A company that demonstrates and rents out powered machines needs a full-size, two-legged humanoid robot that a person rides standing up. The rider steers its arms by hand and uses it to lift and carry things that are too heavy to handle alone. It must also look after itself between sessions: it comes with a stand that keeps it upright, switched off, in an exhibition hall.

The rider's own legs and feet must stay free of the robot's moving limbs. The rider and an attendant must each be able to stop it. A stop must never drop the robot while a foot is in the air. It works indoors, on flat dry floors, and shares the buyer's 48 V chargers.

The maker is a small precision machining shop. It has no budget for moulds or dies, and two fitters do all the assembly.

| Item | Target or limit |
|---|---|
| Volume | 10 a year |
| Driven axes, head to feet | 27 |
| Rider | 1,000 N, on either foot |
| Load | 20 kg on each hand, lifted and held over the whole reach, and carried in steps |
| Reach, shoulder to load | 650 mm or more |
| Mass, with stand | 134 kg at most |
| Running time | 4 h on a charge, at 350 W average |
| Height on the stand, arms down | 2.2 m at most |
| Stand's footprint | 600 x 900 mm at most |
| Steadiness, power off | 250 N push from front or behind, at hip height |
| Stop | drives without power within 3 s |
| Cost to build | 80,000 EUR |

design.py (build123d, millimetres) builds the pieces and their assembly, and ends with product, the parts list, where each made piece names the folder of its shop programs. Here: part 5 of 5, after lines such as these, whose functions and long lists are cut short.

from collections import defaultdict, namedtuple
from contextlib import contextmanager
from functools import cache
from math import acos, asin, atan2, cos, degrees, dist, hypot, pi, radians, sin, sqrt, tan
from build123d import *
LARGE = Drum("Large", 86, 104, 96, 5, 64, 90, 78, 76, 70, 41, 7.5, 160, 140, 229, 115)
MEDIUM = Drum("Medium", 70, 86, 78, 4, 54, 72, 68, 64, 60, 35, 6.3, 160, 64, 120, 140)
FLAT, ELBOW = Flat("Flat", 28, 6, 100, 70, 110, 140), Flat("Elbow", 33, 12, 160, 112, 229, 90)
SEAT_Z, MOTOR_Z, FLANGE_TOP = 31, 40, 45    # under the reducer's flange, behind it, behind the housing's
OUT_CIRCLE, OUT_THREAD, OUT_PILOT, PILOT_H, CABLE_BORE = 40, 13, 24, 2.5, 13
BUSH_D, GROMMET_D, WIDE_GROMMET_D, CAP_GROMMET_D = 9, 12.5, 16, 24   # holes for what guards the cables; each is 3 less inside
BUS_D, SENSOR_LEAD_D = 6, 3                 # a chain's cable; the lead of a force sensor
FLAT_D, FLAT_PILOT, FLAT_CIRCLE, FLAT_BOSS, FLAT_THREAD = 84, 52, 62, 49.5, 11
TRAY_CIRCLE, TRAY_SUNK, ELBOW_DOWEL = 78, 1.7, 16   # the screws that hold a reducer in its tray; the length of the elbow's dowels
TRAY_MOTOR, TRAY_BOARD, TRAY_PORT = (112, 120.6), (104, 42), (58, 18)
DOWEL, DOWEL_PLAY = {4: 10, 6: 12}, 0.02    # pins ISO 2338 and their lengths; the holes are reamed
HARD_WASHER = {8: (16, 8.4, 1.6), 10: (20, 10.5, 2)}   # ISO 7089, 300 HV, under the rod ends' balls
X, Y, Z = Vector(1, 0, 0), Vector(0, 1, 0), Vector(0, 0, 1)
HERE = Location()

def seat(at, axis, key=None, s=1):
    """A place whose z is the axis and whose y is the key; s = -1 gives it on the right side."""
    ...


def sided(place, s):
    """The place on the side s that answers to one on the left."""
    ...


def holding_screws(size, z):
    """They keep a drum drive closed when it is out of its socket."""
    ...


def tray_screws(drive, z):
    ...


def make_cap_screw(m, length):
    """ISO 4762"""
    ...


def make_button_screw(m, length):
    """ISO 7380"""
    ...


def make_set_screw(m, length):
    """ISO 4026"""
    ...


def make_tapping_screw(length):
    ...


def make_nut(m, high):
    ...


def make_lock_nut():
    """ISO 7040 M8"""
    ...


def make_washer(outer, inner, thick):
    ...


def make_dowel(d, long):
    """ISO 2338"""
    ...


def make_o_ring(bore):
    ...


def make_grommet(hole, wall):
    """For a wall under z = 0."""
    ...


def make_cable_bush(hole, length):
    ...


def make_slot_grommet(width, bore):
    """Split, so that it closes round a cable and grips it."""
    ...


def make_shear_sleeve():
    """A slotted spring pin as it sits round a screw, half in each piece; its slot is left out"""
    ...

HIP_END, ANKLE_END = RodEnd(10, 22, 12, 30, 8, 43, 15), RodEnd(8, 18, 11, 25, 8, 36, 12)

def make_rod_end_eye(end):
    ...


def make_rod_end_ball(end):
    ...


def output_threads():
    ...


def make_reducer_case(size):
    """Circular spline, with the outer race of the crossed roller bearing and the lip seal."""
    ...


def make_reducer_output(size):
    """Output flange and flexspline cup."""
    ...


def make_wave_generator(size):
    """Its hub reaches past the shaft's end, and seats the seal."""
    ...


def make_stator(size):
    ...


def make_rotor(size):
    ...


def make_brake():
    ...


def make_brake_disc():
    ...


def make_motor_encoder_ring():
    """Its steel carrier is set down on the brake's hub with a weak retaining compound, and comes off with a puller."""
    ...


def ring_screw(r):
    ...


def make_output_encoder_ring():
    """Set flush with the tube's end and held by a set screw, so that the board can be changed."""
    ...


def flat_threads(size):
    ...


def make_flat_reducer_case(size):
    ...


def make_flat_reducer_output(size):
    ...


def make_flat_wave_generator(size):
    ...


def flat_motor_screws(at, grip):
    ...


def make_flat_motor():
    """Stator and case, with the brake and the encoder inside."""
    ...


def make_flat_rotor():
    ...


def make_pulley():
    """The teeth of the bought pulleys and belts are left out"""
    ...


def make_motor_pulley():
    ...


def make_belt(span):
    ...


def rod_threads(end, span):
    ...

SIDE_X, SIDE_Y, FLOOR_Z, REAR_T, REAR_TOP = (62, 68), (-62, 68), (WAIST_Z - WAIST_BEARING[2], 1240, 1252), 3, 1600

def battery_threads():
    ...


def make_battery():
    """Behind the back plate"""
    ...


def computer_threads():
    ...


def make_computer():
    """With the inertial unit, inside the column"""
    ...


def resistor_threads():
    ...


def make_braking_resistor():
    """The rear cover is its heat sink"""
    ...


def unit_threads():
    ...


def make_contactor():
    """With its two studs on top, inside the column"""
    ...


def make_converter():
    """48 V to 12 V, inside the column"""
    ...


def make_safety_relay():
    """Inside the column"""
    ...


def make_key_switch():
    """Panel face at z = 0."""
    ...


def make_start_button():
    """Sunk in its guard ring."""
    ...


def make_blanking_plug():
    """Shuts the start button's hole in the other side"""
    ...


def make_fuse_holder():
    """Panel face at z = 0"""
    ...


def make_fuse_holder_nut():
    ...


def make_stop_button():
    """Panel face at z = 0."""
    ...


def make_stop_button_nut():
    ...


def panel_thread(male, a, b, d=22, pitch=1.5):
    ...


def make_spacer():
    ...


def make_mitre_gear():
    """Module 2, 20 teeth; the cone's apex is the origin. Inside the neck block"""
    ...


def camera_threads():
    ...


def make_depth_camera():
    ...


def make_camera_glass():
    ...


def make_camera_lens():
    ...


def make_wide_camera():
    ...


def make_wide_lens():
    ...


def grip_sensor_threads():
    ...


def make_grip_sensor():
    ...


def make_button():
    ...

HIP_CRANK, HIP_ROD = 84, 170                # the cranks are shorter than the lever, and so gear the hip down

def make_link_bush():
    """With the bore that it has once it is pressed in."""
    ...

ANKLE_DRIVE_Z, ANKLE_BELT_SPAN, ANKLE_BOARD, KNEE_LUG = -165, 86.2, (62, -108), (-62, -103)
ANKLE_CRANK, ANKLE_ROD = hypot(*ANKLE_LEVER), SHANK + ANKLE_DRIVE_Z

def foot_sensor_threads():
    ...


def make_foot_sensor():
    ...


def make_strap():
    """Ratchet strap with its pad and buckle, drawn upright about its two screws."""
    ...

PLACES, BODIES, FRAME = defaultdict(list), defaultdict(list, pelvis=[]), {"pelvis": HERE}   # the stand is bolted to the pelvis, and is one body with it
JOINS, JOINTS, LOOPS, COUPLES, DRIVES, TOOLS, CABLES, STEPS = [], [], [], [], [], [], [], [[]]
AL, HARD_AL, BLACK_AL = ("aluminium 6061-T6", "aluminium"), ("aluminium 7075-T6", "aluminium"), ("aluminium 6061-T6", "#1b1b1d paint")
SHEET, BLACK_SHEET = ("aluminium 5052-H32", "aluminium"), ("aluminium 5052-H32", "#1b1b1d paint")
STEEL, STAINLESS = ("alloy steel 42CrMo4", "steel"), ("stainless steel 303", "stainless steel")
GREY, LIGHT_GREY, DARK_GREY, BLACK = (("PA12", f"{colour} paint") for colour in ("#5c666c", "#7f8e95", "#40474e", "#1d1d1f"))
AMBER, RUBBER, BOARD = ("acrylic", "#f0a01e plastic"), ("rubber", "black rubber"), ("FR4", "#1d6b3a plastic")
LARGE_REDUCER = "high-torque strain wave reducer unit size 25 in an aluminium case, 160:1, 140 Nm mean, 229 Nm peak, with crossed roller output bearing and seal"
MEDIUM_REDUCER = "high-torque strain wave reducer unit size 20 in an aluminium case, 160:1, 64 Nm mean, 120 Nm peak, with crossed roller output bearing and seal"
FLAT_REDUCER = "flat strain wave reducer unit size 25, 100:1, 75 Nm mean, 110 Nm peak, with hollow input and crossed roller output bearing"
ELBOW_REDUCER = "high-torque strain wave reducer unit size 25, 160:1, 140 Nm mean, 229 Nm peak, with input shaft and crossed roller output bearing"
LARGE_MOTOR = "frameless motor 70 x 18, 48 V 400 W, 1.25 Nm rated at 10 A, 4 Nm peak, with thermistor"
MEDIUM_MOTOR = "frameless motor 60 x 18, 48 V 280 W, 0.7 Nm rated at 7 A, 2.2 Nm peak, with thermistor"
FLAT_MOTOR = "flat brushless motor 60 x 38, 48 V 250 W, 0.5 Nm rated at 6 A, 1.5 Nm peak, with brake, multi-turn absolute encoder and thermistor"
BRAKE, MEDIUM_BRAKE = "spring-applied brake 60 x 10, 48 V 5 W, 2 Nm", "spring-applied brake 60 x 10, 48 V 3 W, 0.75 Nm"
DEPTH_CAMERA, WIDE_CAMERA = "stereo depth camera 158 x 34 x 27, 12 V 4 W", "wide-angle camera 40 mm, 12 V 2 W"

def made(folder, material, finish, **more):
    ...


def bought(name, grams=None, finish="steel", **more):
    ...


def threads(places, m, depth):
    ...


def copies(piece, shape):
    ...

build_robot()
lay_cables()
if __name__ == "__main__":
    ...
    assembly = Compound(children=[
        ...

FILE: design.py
        *copies("Dowel 6", make_dowel(6, DOWEL[6])),  # Dowel 6
        *copies("Long dowel", make_dowel(4, ELBOW_DOWEL)),  # Long dowel
        *copies("Hard washer M8", make_washer(*HARD_WASHER[8])),  # Hard washer M8
        *copies("Hard washer M10", make_washer(*HARD_WASHER[10])),  # Hard washer M10
        *copies("Large O-ring", make_o_ring(LARGE.stator + 2)),  # Large O-ring
        *copies("Medium O-ring", make_o_ring(MEDIUM.stator + 2)),  # Medium O-ring
        *copies("Shear sleeve", make_shear_sleeve()),  # Shear sleeve
        *copies("Cap grommet", make_grommet(CAP_GROMMET_D, 2.5)),  # Cap grommet
        *copies("Wide cable bush", make_cable_bush(WIDE_GROMMET_D, 8)),  # Wide cable bush
        *copies("Thigh grommet", make_slot_grommet(13, BUS_D)),  # Thigh grommet
        *copies("Shank grommet", make_slot_grommet(10, BUS_D)),  # Shank grommet
        *copies("Foot lead grommet", make_slot_grommet(10, SENSOR_LEAD_D)),  # Foot lead grommet
        *copies("Grommet", make_grommet(GROMMET_D, 3)),  # Grommet
        *copies("Wide grommet", make_grommet(WIDE_GROMMET_D, 3)),  # Wide grommet
        *copies("Cable bush", make_cable_bush(BUSH_D, 6)),  # Cable bush
        *copies("Thin nut M10", make_nut(10, 5)),  # Thin nut M10
        *copies("Thin nut M8", make_nut(8, 4)),  # Thin nut M8
        *copies("Lock nut M8", make_lock_nut()),  # Lock nut M8
        *copies("Nut M8", make_nut(8, 6.8)),  # Nut M8
        *copies("Nut M6", make_nut(6, 5.2)),  # Nut M6
        *copies("Hip rod eye", make_rod_end_eye(HIP_END)),  # Hip rod eye
        *copies("Hip rod ball", make_rod_end_ball(HIP_END)),  # Hip rod ball
        *copies("Ankle rod eye", make_rod_end_eye(ANKLE_END)),  # Ankle rod eye
        *copies("Ankle rod ball", make_rod_end_ball(ANKLE_END)),  # Ankle rod ball
        *copies("Large reducer case", make_reducer_case(LARGE)),  # Large reducer case
        *copies("Large reducer output", make_reducer_output(LARGE)),  # Large reducer output
        *copies("Large wave generator", make_wave_generator(LARGE)),  # Large wave generator
        *copies("Medium reducer case", make_reducer_case(MEDIUM)),  # Medium reducer case
        *copies("Medium reducer output", make_reducer_output(MEDIUM)),  # Medium reducer output
        *copies("Medium wave generator", make_wave_generator(MEDIUM)),  # Medium wave generator
        *copies("Large stator", make_stator(LARGE)),  # Large stator
        *copies("Large rotor", make_rotor(LARGE)),  # Large rotor
        *copies("Medium stator", make_stator(MEDIUM)),  # Medium stator
        *copies("Medium rotor", make_rotor(MEDIUM)),  # Medium rotor
        *copies("Brake", make_brake()),  # Brake
        *copies("Brake disc", make_brake_disc()),  # Brake disc
        *copies("Medium brake", make_brake()),  # Medium brake
        *copies("Medium brake disc", make_brake_disc()),  # Medium brake disc

        *copies("Motor encoder ring", make_motor_encoder_ring()),  # Motor encoder ring
        *copies("Output encoder ring", make_output_encoder_ring()),  # Output encoder ring
        *copies("Flat reducer case", make_flat_reducer_case(FLAT)),  # Flat reducer case
        *copies("Flat reducer output", make_flat_reducer_output(FLAT)),  # Flat reducer output
        *copies("Flat wave generator", make_flat_wave_generator(FLAT)),  # Flat wave generator
        *copies("Elbow reducer case", make_flat_reducer_case(ELBOW)),  # Elbow reducer case
        *copies("Elbow reducer output", make_flat_reducer_output(ELBOW)),  # Elbow reducer output
        *copies("Elbow wave generator", make_flat_wave_generator(ELBOW)),  # Elbow wave generator
        *copies("Flat motor", make_flat_motor()),  # Flat motor
        *copies("Flat rotor", make_flat_rotor()),  # Flat rotor
        *copies("Pulley", make_pulley()),  # Pulley
        *copies("Motor pulley", make_motor_pulley()),  # Motor pulley
        *copies("Long belt", make_belt(hypot(*TRAY_MOTOR))),  # Long belt
        *copies("Short belt", make_belt(ANKLE_BELT_SPAN)),  # Short belt
        *copies("Battery", make_battery()),  # Battery
        *copies("Computer", make_computer()),  # Computer
        *copies("Contactor", make_contactor()),  # Contactor
        *copies("Converter", make_converter()),  # Converter
        *copies("Safety relay", make_safety_relay()),  # Safety relay
        *copies("Braking resistor", make_braking_resistor()),  # Braking resistor
        *copies("Key switch", make_key_switch()),  # Key switch
        *copies("Start button", make_start_button()),  # Start button
        *copies("Blanking plug", make_blanking_plug()),  # Blanking plug
        *copies("Stop button", make_stop_button()),  # Stop button
        *copies("Stop button nut", make_stop_button_nut()),  # Stop button nut
        *copies("Fuse holder", make_fuse_holder()),  # Fuse holder
        *copies("Fuse holder nut", make_fuse_holder_nut()),  # Fuse holder nut
        *copies("Spacer", make_spacer()),  # Spacer
        *copies("Mitre gear", make_mitre_gear()),  # Mitre gear
        *copies("Depth camera", make_depth_camera()),  # Depth camera
        *copies("Camera glass", make_camera_glass()),  # Camera glass
        *copies("Camera lens", make_camera_lens()),  # Camera lens
        *copies("Wide camera", make_wide_camera()),  # Wide camera
        *copies("Wide lens", make_wide_lens()),  # Wide lens
        *copies("Grip sensor", make_grip_sensor()),  # Grip sensor
        *copies("Yellow button", make_button()),  # Yellow button
        *copies("Red button", make_button()),  # Red button
        *copies("Link bush", make_link_bush()),  # Link bush
        *copies("Wide washer", make_washer(18, 6.4, 1.6)),  # Wide washer
        *copies("Foot sensor", make_foot_sensor()),  # Foot sensor
        *copies("Strap", make_strap()),  # Strap
        *copies("Button screw M3x6", make_button_screw(3, 6)),  # Button screw M3x6
        *copies("Button screw M3x8", make_button_screw(3, 8)),  # Button screw M3x8
        *copies("Button screw M3x10", make_button_screw(3, 10)),  # Button screw M3x10
        *copies("Button screw M4x8", make_button_screw(4, 8)),  # Button screw M4x8
        *copies("Button screw M4x10", make_button_screw(4, 10)),  # Button screw M4x10
        *copies("Button screw M4x12", make_button_screw(4, 12)),  # Button screw M4x12
        *copies("Button screw M5x12", make_button_screw(5, 12)),  # Button screw M5x12
        *copies("Button screw M5x16", make_button_screw(5, 16)),  # Button screw M5x16
        *copies("Button screw M6x20", make_button_screw(6, 20)),  # Button screw M6x20
        *copies("Button screw M6x22", make_button_screw(6, 22)),  # Button screw M6x22
        *copies("Button screw M6x25", make_button_screw(6, 25)),  # Button screw M6x25
        *copies("Button screw M6x30", make_button_screw(6, 30)),  # Button screw M6x30
        *copies("Button screw M6x35", make_button_screw(6, 35)),  # Button screw M6x35
        *copies("Screw M3x12", make_cap_screw(3, 12)),  # Screw M3x12
        *copies("Screw M3x16", make_cap_screw(3, 16)),  # Screw M3x16
        *copies("Screw M3x20", make_cap_screw(3, 20)),  # Screw M3x20
        *copies("Screw M4x12", make_cap_screw(4, 12)),  # Screw M4x12
        *copies("Screw M4x16", make_cap_screw(4, 16)),  # Screw M4x16
        *copies("Screw M4x20", make_cap_screw(4, 20)),  # Screw M4x20
        *copies("Screw M4x25", make_cap_screw(4, 25)),  # Screw M4x25
        *copies("Screw M4x45", make_cap_screw(4, 45)),  # Screw M4x45
        *copies("Screw M5x12", make_cap_screw(5, 12)),  # Screw M5x12
        *copies("Screw M5x16", make_cap_screw(5, 16)),  # Screw M5x16
        *copies("Screw M5x20", make_cap_screw(5, 20)),  # Screw M5x20
        *copies("Screw M5x25", make_cap_screw(5, 25)),  # Screw M5x25
        *copies("Screw M5x40", make_cap_screw(5, 40)),  # Screw M5x40
        *copies("Screw M6x12", make_cap_screw(6, 12)),  # Screw M6x12
        *copies("Screw M6x16", make_cap_screw(6, 16)),  # Screw M6x16
        *copies("Screw M6x20", make_cap_screw(6, 20)),  # Screw M6x20
        *copies("Screw M6x25", make_cap_screw(6, 25)),  # Screw M6x25
        *copies("Screw M6x30", make_cap_screw(6, 30)),  # Screw M6x30
        *copies("Screw M6x35", make_cap_screw(6, 35)),  # Screw M6x35
        *copies("Screw M6x40", make_cap_screw(6, 40)),  # Screw M6x40
        *copies("Screw M6x45", make_cap_screw(6, 45)),  # Screw M6x45
        *copies("Screw M6x50", make_cap_screw(6, 50)),  # Screw M6x50
        *copies("Screw M6x75", make_cap_screw(6, 75)),  # Screw M6x75
        *copies("Screw M6x80", make_cap_screw(6, 80)),  # Screw M6x80
        *copies("Screw M6x100", make_cap_screw(6, 100)),  # Screw M6x100
        *copies("Screw M8x25", make_cap_screw(8, 25)),  # Screw M8x25
        *copies("Screw M8x45", make_cap_screw(8, 45)),  # Screw M8x45
        *copies("Screw M8x50", make_cap_screw(8, 50)),  # Screw M8x50
        *copies("Screw M8x55", make_cap_screw(8, 55)),  # Screw M8x55
        *copies("Screw M10x40", make_cap_screw(10, 40)),  # Screw M10x40
        *copies("Screw M10x70", make_cap_screw(10, 70)),  # Screw M10x70
        *copies("Set screw M3x4", make_set_screw(3, 4)),  # Set screw M3x4
        *copies("Tapping screw 2.9x9.5", make_tapping_screw(9.5)),  # Tapping screw 2.9x9.5
        *copies("Tapping screw 2.9x13", make_tapping_screw(13)),  # Tapping screw 2.9x13
    ])

    product = {
        "name": "ULS Robotics TR1 humanoid exoskeleton robot",
        "yearly": 10,
        "pieces": {
            "Large motor housing": made("large_motor_housing", *AL),
            "Medium motor housing": made("medium_motor_housing", *AL),
            "Large bearing shield": made("large_bearing_shield", *AL),
            "Medium bearing shield": made("medium_bearing_shield", *AL),
            "Rotor shaft": made("rotor_shaft", *STEEL),
            "Cable tube": made("cable_tube", "stainless steel 304", "stainless steel"),
            "Driver board": made("driver_board", *BOARD),
            "Large cap": made("large_cap", *AL),
            "Large open cap": made("large_open_cap", *AL),
            "Medium cap": made("medium_cap", *AL),
            "Hip cone": made("hip_cone", *AL),
            "Left drive tray": made("left_drive_tray", *BLACK_AL),
            "Right drive tray": made("right_drive_tray", *BLACK_AL),
            "Left elbow tray": made("left_elbow_tray", *BLACK_AL),
            "Right elbow tray": made("right_elbow_tray", *BLACK_AL),
            "Belt cam": made("belt_cam", *SHEET),
            "Left drive lid": made("left_drive_lid", *LIGHT_GREY),
            "Right drive lid": made("right_drive_lid", *LIGHT_GREY),
            "Pivot pin": made("pivot_pin", *STEEL),
            "Stand plate": made("stand_plate", "plywood", "#242424 paint"),
            "Post foot": made("post_foot", *AL),
            "Stand post": made("stand_post", "aluminium 6063-T6", "aluminium"),
            "Stand beam": made("stand_beam", "aluminium 6061-T6", "#55554f paint"),
            "Stand arm": made("stand_arm", *AL),
            "Pelvis block": made("pelvis_block", *AL),
            "Pelvis plate": made("pelvis_plate", *HARD_AL),
            "Rear pelvis plate": made("rear_pelvis_plate", *HARD_AL),
            "Hip cage": made("hip_cage", *HARD_AL),
            "Hip hub": made("hip_hub", *HARD_AL),
            "Waist hub": made("waist_hub", *AL),
            "Torso floor": made("torso_floor", *BLACK_AL),
            "Waist ring": made("waist_ring", *BLACK_AL),
            "Torso side": made("torso_side", *BLACK_AL),
            "Spine": made("spine", *AL),
            "Shoulder spool": made("shoulder_spool", *AL),
            "Shoulder cage": made("shoulder_cage", *AL),
            "Shoulder nose": made("shoulder_nose", *AL),
            "Upper rail": made("upper_rail", *SHEET),
            "Lower rail": made("lower_rail", *AL),
            "Rear cover": made("rear_cover", *BLACK_SHEET),
            "Plate lug": made("plate_lug", *AL),
            "Back plate": made("back_plate", *BLACK_SHEET),
            "Chest cover": made("chest_cover", *GREY),
            "Chest plate": made("chest_plate", *SHEET),
            "Power board": made("power_board", *BOARD),
            "Left neck cheek": made("left_neck_cheek", *AL),
            "Right neck cheek": made("right_neck_cheek", *AL),
            "Neck bridge": made("neck_bridge", *AL),
            "Neck block": made("neck_block", *AL),
            "Neck shaft": made("neck_shaft", *HARD_AL),
            "Head post": made("head_post", *HARD_AL),
            "Sensor bar": made("sensor_bar", *AL),
            "Bar lid": made("bar_lid", *SHEET),
            "Upper fin": made("upper_fin", *BLACK),
            "Lower fin": made("lower_fin", *BLACK),
            "Upper light guide": made("upper_light_guide", *AMBER),
            "Lower light guide": made("lower_light_guide", *AMBER),
            "Shoulder hub": made("shoulder_hub", *AL),
            "Roll hub": made("roll_hub", *AL),
            "Shoulder ring": made("shoulder_ring", *HARD_AL),
            "Arm plate": made("arm_plate", *HARD_AL),
            "Drum sleeve": made("drum_sleeve", *AL),
            "Elbow hub": made("elbow_hub", *HARD_AL),
            "Left elbow plate": made("left_elbow_plate", *HARD_AL),
            "Right elbow plate": made("right_elbow_plate", *HARD_AL),
            "Left forearm": made("left_forearm", *HARD_AL),
            "Right forearm": made("right_forearm", *HARD_AL),
            "Forearm lid": made("forearm_lid", "ABS", "#59636a plastic"),
            "Wrist ear": made("wrist_ear", *HARD_AL),
            "Wrist end": made("wrist_end", *AL),
            "Wrist ball": made("wrist_ball", *AL),
            "Grip arm": made("grip_arm", *HARD_AL),
            "Left grip": made("left_grip", *BLACK),
            "Right grip": made("right_grip", *BLACK),
            "Yoke plate": made("yoke_plate", *HARD_AL),
            "Hip fork": made("hip_fork", *HARD_AL),
            "Yoke cheek": made("yoke_cheek", *AL),
            "Pod top": made("pod_top", *AL),
            "Hip pod": made("hip_pod", *DARK_GREY),
            "Hip crank": made("hip_crank", "aluminium 7075-T6", "#1b1b1d paint"),
            "Crank sleeve": made("crank_sleeve", "alloy steel 42CrMo4", "blackened steel"),
            "Hip cross": made("hip_cross", *HARD_AL),
            "Hip rod": made("hip_rod", *STAINLESS, threads=rod_threads(HIP_END, HIP_ROD)),
            "Hip lever": made("hip_lever", *HARD_AL),
            "Hip cap": made("hip_cap", *GREY),
            "Hip tail": made("hip_tail", *HARD_AL),
            "Left outer thigh": made("left_outer_thigh", *HARD_AL),
            "Right outer thigh": made("right_outer_thigh", *HARD_AL),
            "Left inner thigh": made("left_inner_thigh", *HARD_AL),
            "Right inner thigh": made("right_inner_thigh", *HARD_AL),
            "Thigh strip": made("thigh_strip", *BLACK),
            "Thigh lid": made("thigh_lid", *GREY),
            "Knee crank": made("knee_crank", *HARD_AL),
            "Knee pin": made("knee_pin", *STEEL),
            "Knee link": made("knee_link", *HARD_AL),
            "Link dowel": made("link_dowel", *STEEL),
            "Left shank side": made("left_shank_side", *HARD_AL),
            "Right shank side": made("right_shank_side", *HARD_AL),
            "Shank strip": made("shank_strip", *GREY),
            "Shin": made("shin", *HARD_AL),
            "Shin back": made("shin_back", *HARD_AL),
            "Ankle crank": made("ankle_crank", *HARD_AL),
            "Ankle cross": made("ankle_cross", *HARD_AL),
            "Ankle rod": made("ankle_rod", *STAINLESS, threads=rod_threads(ANKLE_END, ANKLE_ROD)),
            "Left foot": made("left_foot", *AL),
            "Right foot": made("right_foot", *AL),
            "Sole": made("sole", *RUBBER),
            "Left foot cheek": made("left_foot_cheek", *HARD_AL),
            "Right foot cheek": made("right_foot_cheek", *HARD_AL),
            "Ankle cap": made("ankle_cap", *LIGHT_GREY),
            "Pedal": made("pedal", *AL),
            "Tread": made("tread", "rubber", "#4a4745 rubber"),
            "Bearing 6804 inner": bought("BEARING 6804"),
            "Bearing 6804 outer": bought("BEARING 6804"),
            "Bearing 6003 inner": bought("BEARING 6003"),
            "Bearing 6003 outer": bought("BEARING 6003"),
            "Bearing RA5008 inner": bought("crossed roller bearing RA5008, 50 x 66 x 8, 7.19 kN static", 35),
            "Bearing RA5008 outer": bought("crossed roller bearing RA5008, 50 x 66 x 8, 7.19 kN static", 45),
            "Bearing RB6013 inner": bought("crossed roller bearing RB6013, 60 x 90 x 13, 24 kN static", 125),
            "Bearing RB6013 outer": bought("crossed roller bearing RB6013, 60 x 90 x 13, 24 kN static", 175),
            "Bearing RB5013 inner": bought("crossed roller bearing RB5013, 50 x 80 x 13, 20.9 kN static", 120),
            "Bearing RB5013 outer": bought("crossed roller bearing RB5013, 50 x 80 x 13, 20.9 kN static", 150),
            "Wave washer": bought("wave washer 31.6 x 27 x 0.3 for a bearing of 32, 2 high when free, 40 N at 1", 0.5),
            "Retaining ring": bought("spiral retaining ring for a shaft of 20, 23 x 19 x 1.2, spring steel", 1.2, "blackened steel"),
            "Shaft seal": bought("shaft sealing ring G 14 x 20 x 3", 1, "black rubber", material="rubber"),
            "Tube bush": bought("polymer plain bush 14 x 16 x 3", 1, "black plastic"),
            "Heat pad": bought("silicone gap pad 24 x 5 x 4, 6 W/mK, adhesive on one side", 1, "#8fa3b8 rubber", material="rubber"),
            "Dowel 4": bought("ISO2338 4x10"),
            "Dowel 6": bought("ISO2338 6x12"),
            "Long dowel": bought("ISO2338 4x16"),
            "Hard washer M8": bought("ISO7089 M8"),
            "Hard washer M10": bought("ISO7089 M10"),
            "Large O-ring": {"bought": "ORING 72x1.5"},
            "Medium O-ring": {"bought": "ORING 62x1.5"},
            "Shear sleeve": bought("slotted spring pin ISO 8752 10 x 10", 4, "blackened steel"),
            "Cap grommet": bought("rubber grommet for a hole of 24 in a wall of 2.5", 1, "black rubber", material="rubber"),
            "Wide cable bush": bought("rubber cable bush 16 x 13 x 8", 1, "black rubber", material="rubber"),
            "Thigh grommet": bought("split rubber grommet 13 x 10 x 6 for a cable of 6", 1, "black rubber", material="rubber"),
            "Shank grommet": bought("split rubber grommet 10 x 10 x 6 for a cable of 6", 1, "black rubber", material="rubber"),
            "Foot lead grommet": bought("split rubber grommet 10 x 10 x 6 for a cable of 3", 1, "black rubber", material="rubber"),
            "Grommet": bought("rubber grommet for a hole of 12.5 in a wall of 3", 1, "black rubber", material="rubber"),
            "Wide grommet": bought("rubber grommet for a hole of 16 in a wall of 3", 1, "black rubber", material="rubber"),
            "Cable bush": bought("rubber cable bush 9 x 6 x 6", 1, "black rubber", material="rubber"),
            "Thin nut M10": {"bought": "ISO4035 M10"},
            "Thin nut M8": {"bought": "ISO4035 M8"},
            "Lock nut M8": {"bought": "ISO7040 M8"},
            "Nut M8": {"bought": "ISO4032 M8"},
            "Nut M6": {"bought": "ISO4032 M6"},
            "Hip rod eye": bought("high-misalignment rod end M10, 32 degrees each way", 55, threads=threads([seat((0, 0, -HIP_END.length), -Z)], 10, 20)),
            "Hip rod ball": bought("high-misalignment rod end M10, 32 degrees each way", 25),
            "Ankle rod eye": bought("high-misalignment rod end M8", 32, threads=threads([seat((0, 0, -ANKLE_END.length), -Z)], 8, 16)),
            "Ankle rod ball": bought("high-misalignment rod end M8", 15),
            "Large reducer case": bought(LARGE_REDUCER, 620, "aluminium", threads=threads(holding_screws(LARGE, MOTOR_Z), 3, MOTOR_Z - SEAT_Z)),
            "Large reducer output": bought(LARGE_REDUCER, 340, threads=threads(output_threads(), 6, OUT_THREAD)),
            "Large wave generator": bought(LARGE_REDUCER, 140),
            "Medium reducer case": bought(MEDIUM_REDUCER, 350, "aluminium", threads=threads(holding_screws(MEDIUM, MOTOR_Z), 3, MOTOR_Z - SEAT_Z)),
            "Medium reducer output": bought(MEDIUM_REDUCER, 210, threads=threads(output_threads(), 6, OUT_THREAD)),
            "Medium wave generator": bought(MEDIUM_REDUCER, 80),
            "Large stator": bought(LARGE_MOTOR, 315, "copper"),
            "Large rotor": bought(LARGE_MOTOR, 95),
            "Medium stator": bought(MEDIUM_MOTOR, 230, "copper"),
            "Medium rotor": bought(MEDIUM_MOTOR, 55),
            "Brake": bought(BRAKE, 150, "blackened steel"),
            "Brake disc": bought(BRAKE, 25),
            "Medium brake": bought(MEDIUM_BRAKE, 150, "blackened steel"),
            "Medium brake disc": bought(MEDIUM_BRAKE, 25),
            "Motor encoder ring": bought("nonius magnet disc 34.5 x 20, 32 and 31 pole pairs, poles of 1.5, on a steel carrier", 7, "black plastic"),
            "Output encoder ring": bought("nonius magnet disc 30 x 14, 32 and 31 pole pairs, poles of 1.28, on a steel hub", 12, "black plastic", threads=threads([ring_screw(10)], 3, 3)),
            "Flat reducer case": bought(FLAT_REDUCER, 620, "blackened steel", threads=threads(flat_threads(FLAT), 4, FLAT_THREAD) + threads(tray_screws(HERE, 1), 3, 7)),
            "Flat reducer output": bought(FLAT_REDUCER, 220, threads=threads(output_threads(), 6, OUT_THREAD)),
            "Flat wave generator": bought(FLAT_REDUCER, 150),
            "Elbow reducer case": bought(ELBOW_REDUCER, 740, "blackened steel", threads=threads(flat_threads(ELBOW), 4, FLAT_THREAD) + threads(tray_screws(HERE, 1), 3, 7)),
            "Elbow reducer output": bought(ELBOW_REDUCER, 270, threads=threads(output_threads(), 6, OUT_THREAD)),
            "Elbow wave generator": bought(ELBOW_REDUCER, 170),
            "Flat motor": bought(FLAT_MOTOR, 430, "blackened steel", threads=threads(flat_motor_screws(HERE, 0), 4, 6.5)),
            "Flat rotor": bought(FLAT_MOTOR, 130),
            "Pulley": bought("timing pulley HTD 3M, 48 teeth, 9 wide", 40, "aluminium"),
            "Motor pulley": bought("flanged timing pulley HTD 3M, 24 teeth, 9 wide", 11, "aluminium"),
            "Long belt": bought("timing belt HTD 438-3M-9", 10, "black rubber", material="rubber"),
            "Short belt": bought("timing belt HTD 282-3M-9", 7, "black rubber", material="rubber"),
            "Battery": bought("lithium-ion battery pack 48 V 30 Ah, 90 A and 150 A for 10 s, with protection board, thermistor, fuse of 125 A, service switch, two covered M6 terminals and charging socket", 8600, "black plastic", threads=threads(battery_threads(), 5, 12)),
            "Computer": bought("fanless motion computer 12 V 25 W, with inertial unit, stop input and 5 CAN ports", 520, "blackened steel", threads=threads(computer_threads(), 4, 8)),
            "Contactor": bought("DC contactor 100 A and 200 A for a minute, M6 studs, coil 12 V, with precharge and mirror contact", 260, "black plastic", threads=threads(unit_threads(), 4, 8)),
            "Converter": bought("DC-DC converter 48 V to 12 V 100 W, with ignition input, 30 s off-delay, and outputs fused at 5 A and 3 A", 190, "aluminium", threads=threads([sided(place, -1) for place in unit_threads()], 4, 8)),
            "Safety relay": bought("two-channel safety relay 12 V, with an instant contact, two that open and one that closes after 2 s, radio stop receiver, monitored start and contactor feedback", 160, "#e3b505 plastic", threads=threads([sided(place, -1) for place in unit_threads()], 4, 8)),
            "Braking resistor": bought("aluminium-housed braking resistor 2.2 ohm, 100 W, 2 kJ in a pulse, with a thermostat that opens at 120 C", 110, "aluminium", threads=threads(resistor_threads(), 4, 8)),
            "Key switch": bought("key switch 22 mm, off and on, two poles", 60, "stainless steel", threads=panel_thread(True, -14, 0)),
            "Start button": bought("push button 22 mm with a guard ring, one normally open contact", 45, "stainless steel", threads=panel_thread(True, -14, 0)),
            "Blanking plug": bought("blanking plug 22 mm", 6, "black plastic", threads=panel_thread(True, -14, 0)),
            "Stop button": bought("emergency stop switch 22 mm, two normally closed contacts", 50, "#c4161c plastic", threads=panel_thread(True, -14, 0)),
            "Stop button nut": bought("panel nut M22 x 1.5", 4, "black plastic", threads=panel_thread(False, -REAR_T - 5, -REAR_T)),
            "Fuse holder": bought("panel fuse holder M12 with a ceramic fuse 5 x 20, 5 A, 1500 A breaking at 125 V DC", 9, "black plastic", threads=panel_thread(True, -12, 0, 12, 1)),
            "Fuse holder nut": bought("panel nut M12 x 1", 1, "black plastic", threads=panel_thread(False, -REAR_T - 3, -REAR_T, 12, 1)),
            "Spacer": bought("hexagon spacer M3 x 12, tapped through", 2, "brass", threads=threads([Pos(0, 0, 12)], 3, 12)),
            "Mitre gear": bought("hardened steel mitre gear, module 2, 20 teeth, face 8, bore 12 with a flat", 65),
            "Depth camera": bought(DEPTH_CAMERA, 150, "aluminium", threads=threads(camera_threads(), 3, 6)),
            "Camera glass": bought(DEPTH_CAMERA, 8, "#101216 plastic"),
            "Camera lens": bought(DEPTH_CAMERA, 1, "#101216 plastic"),
            "Wide camera": bought(WIDE_CAMERA, 40, "aluminium"),
            "Wide lens": bought(WIDE_CAMERA, 5, "#18191b plastic"),
            "Grip sensor": bought("six-axis force sensor 48 x 30, 500 N, 48 V, CAN, with a switch input", 120, "aluminium", threads=threads(grip_sensor_threads(), 4, 8)),
            "Yellow button": bought("push switch 12 mm, yellow", 6, "#f2c200 plastic"),
            "Red button": bought("push switch 12 mm, red, two normally closed contacts", 6, "#d21f2b plastic"),
            "Link bush": bought("PTFE-lined bronze bush 14 x 16 x 34", 13, "bronze", material="phosphor bronze"),
            "Wide washer": bought("washer ISO 7093 M6, 18 x 1.6", 3),
            "Foot sensor": bought("six-axis force sensor 84 x 30, 3 kN, 48 V, CAN", 420, "aluminium", threads=threads(foot_sensor_threads(), 5, 11)),
            "Strap": bought("padded ratchet strap of a snowboard binding", 85, "black plastic"),
            "Button screw M3x6": bought("ISO7380 M3x6"),
            "Button screw M3x8": bought("ISO7380 M3x8"),
            "Button screw M3x10": bought("ISO7380 M3x10"),
            "Button screw M4x8": bought("ISO7380 M4x8"),
            "Button screw M4x10": bought("ISO7380 M4x10"),
            "Button screw M4x12": bought("ISO7380 M4x12"),
            "Button screw M5x12": bought("ISO7380 M5x12"),
            "Button screw M5x16": bought("ISO7380 M5x16"),
            "Button screw M6x20": bought("ISO7380 M6x20"),
            "Button screw M6x22": bought("ISO7380 M6x22"),
            "Button screw M6x25": bought("ISO7380 M6x25"),
            "Button screw M6x30": bought("ISO7380 M6x30"),
            "Button screw M6x35": bought("ISO7380 M6x35"),
            "Screw M3x12": bought("ISO4762 M3x12"),
            "Screw M3x16": bought("ISO4762 M3x16"),
            "Screw M3x20": bought("ISO4762 M3x20"),
            "Screw M4x12": bought("ISO4762 M4x12"),
            "Screw M4x16": bought("ISO4762 M4x16"),
            "Screw M4x20": bought("ISO4762 M4x20"),
            "Screw M4x25": bought("ISO4762 M4x25"),
            "Screw M4x45": bought("ISO4762 M4x45"),
            "Screw M5x12": bought("ISO4762 M5x12"),
            "Screw M5x16": bought("ISO4762 M5x16"),
            "Screw M5x20": bought("ISO4762 M5x20"),
            "Screw M5x25": bought("ISO4762 M5x25"),
            "Screw M5x40": bought("ISO4762 M5x40"),
            "Screw M6x12": bought("ISO4762 M6x12"),
            "Screw M6x16": bought("ISO4762 M6x16"),
            "Screw M6x20": bought("ISO4762 M6x20"),
            "Screw M6x25": bought("ISO4762 M6x25"),
            "Screw M6x30": bought("ISO4762 M6x30"),
            "Screw M6x35": bought("ISO4762 M6x35"),
            "Screw M6x40": bought("ISO4762 M6x40"),
            "Screw M6x45": bought("ISO4762 M6x45"),
            "Screw M6x50": bought("ISO4762 M6x50"),
            "Screw M6x75": bought("ISO4762 M6x75"),
            "Screw M6x80": bought("ISO4762 M6x80"),
            "Screw M6x100": bought("ISO4762 M6x100"),
            "Screw M8x25": bought("ISO4762 M8x25"),
            "Screw M8x45": bought("ISO4762 M8x45"),
            "Screw M8x50": bought("ISO4762 M8x50"),
            "Screw M8x55": bought("ISO4762 M8x55"),
            "Screw M10x40": bought("ISO4762 M10x40"),
            "Screw M10x70": bought("ISO4762 M10x70"),
            "Set screw M3x4": bought("ISO4026 M3x4"),
            "Tapping screw 2.9x9.5": bought("TAPPING 2.9x9.5"),
            "Tapping screw 2.9x13": bought("TAPPING 2.9x13"),
        },
        "bodies": BODIES, "joins": JOINS, "joints": JOINTS, "loops": LOOPS, "couples": COUPLES,
        "drives": DRIVES, "tools": TOOLS, "order": STEPS[0],
        "carries": [{"on": ["Pedal-1", "Pedal-2"], "newtons": 1000}],   # the rider
        "balances": True,
        # 48 V (42 to 54.6), 90 A and 150 A for 10 s, which the controller shares among the drives: from the battery and its 125 A fuse by a plus and a return core
        #   of 16 mm2, the plus through two contactors in series, to the M6 terminals of the power board.
        # 48 V, 3 A, ahead of the contactors: a tap of 45 mm at the upper one's stud, the 5 A fuse in the rear cover, and the converter, which the key turns on.
        # 12 V, 8 A, from the converter: 5 A to the computer, which reaches the five CAN lines through the power board and feeds the three cameras, and 3 A to the
        #   safety relay and the contactors' coils. It stays on through a stop, and for 30 s after the key is turned off, while the computer shuts down.
        # Stop: the relay's two channels run through the stop button on the back, the red button of each grip, the key and the braking resistor's thermostat.
        #   Any of these, or the radio stop, tells the computer at once, which sets both feet down, halts and closes the brakes; after 2 s the relay drops
        #   both contactors whatever the computer does. The relay's normally closed contact then turns the chopper on, which empties the bus; under 36 V each
        #   driver's gates and brake lose their supply. Only the start button closes the contactors again, and only if their mirror contacts show that both had opened.
        #   The relay's contact opens as it feeds the coils, so the chopper is off while the contactors precharge the bus.
        # Braking: above 58 V the chopper on the power board switches the 2.2 ohm resistor across the bus, 1.5 kW in pulses. If it sticks on, its 22 A open
        #   the resistor's own 10 A fuse within a second; a lesser overload opens the thermostat.
        # 48 V, ten chains of hybrid cable, 6 across (2 x 2.5 mm2 in PTFE and a CAN pair). At their motors' rated power, 85 % efficiency and 42 V they draw:
        #   each hip 34 A (49 A for a second), on a 40 A fuse and an XT90 plug; lower arm 29 A, lower leg 25 A, shoulder 22 A, neck 14 A and waist 11 A, each on
        #   a 30 A fuse and an XT60 plug. A chain goes from driver to driver by ring lugs that lie on each other on the board's two screw terminals, M3 for plus
        #   and M4 for the return, so that no board or plug carries another's current. Two chains make one CAN line, terminated at its two far ends.
        # The cables are crimped and tested on the bench and threaded with their lugs, and with bare CAN contacts, which then snap into their keyed housings.
        # Each driver board, 10 A rated and 18 A peak in the phases, feeds its own motor (two contacts a phase) and brake by short leads that plug in on its top,
        #   and reads the thermistor. In a drum it reads the magnet discs of motor and output; in a belt drive, the motor's absolute encoder by a lead of its own.
        # 48 V, 0.1 A: each force sensor of grips and feet hangs on the last driver of its chain, behind that board's 1 A fuse; each yellow button goes to its grip's sensor.
        "cables": CABLES,
        "show": [
            {"move": {"head yaw": 25, "neck pitch": 20, "waist": 15, "left shoulder pitch": 25, "right shoulder pitch": 25, "left arm yaw": -27, "right arm yaw": -25,
                      "left elbow": 60, "right elbow": 60, "left wrist pitch": 25, "right wrist pitch": 25}, "seconds": 1.2},
            {"move": {"head yaw": -25, "neck pitch": 5, "waist": -20, "left shoulder pitch": 60, "right shoulder pitch": 60, "left shoulder roll": 20, "right shoulder roll": 20,
                      "left elbow": 95, "right elbow": 95, "left wrist roll": 45, "right wrist roll": 45}, "seconds": 1.2},
            {"move": {"waist": 0, "left hip pitch": 8, "left knee": 50, "left hip roll": 8, "left hip yaw": 8, "left ankle pitch": 10, "left ankle roll": 6}, "seconds": 1.2},
            {"move": {**{f"left {axis}": 0 for axis in ("hip pitch", "knee", "hip roll", "hip yaw", "ankle pitch", "ankle roll")}, "head yaw": 0,
                      "right hip pitch": 8, "right knee": 50, "right hip roll": 8, "right hip yaw": 8, "right ankle pitch": 10, "right ankle roll": 6}, "seconds": 1.2},
            {"move": {joint["joint"]: 0 for joint in DRIVES}, "seconds": 1.2}],
        "spec": {"grams": 134000, "volts": 48, "watts": 350, "run_hours": 4},
    }
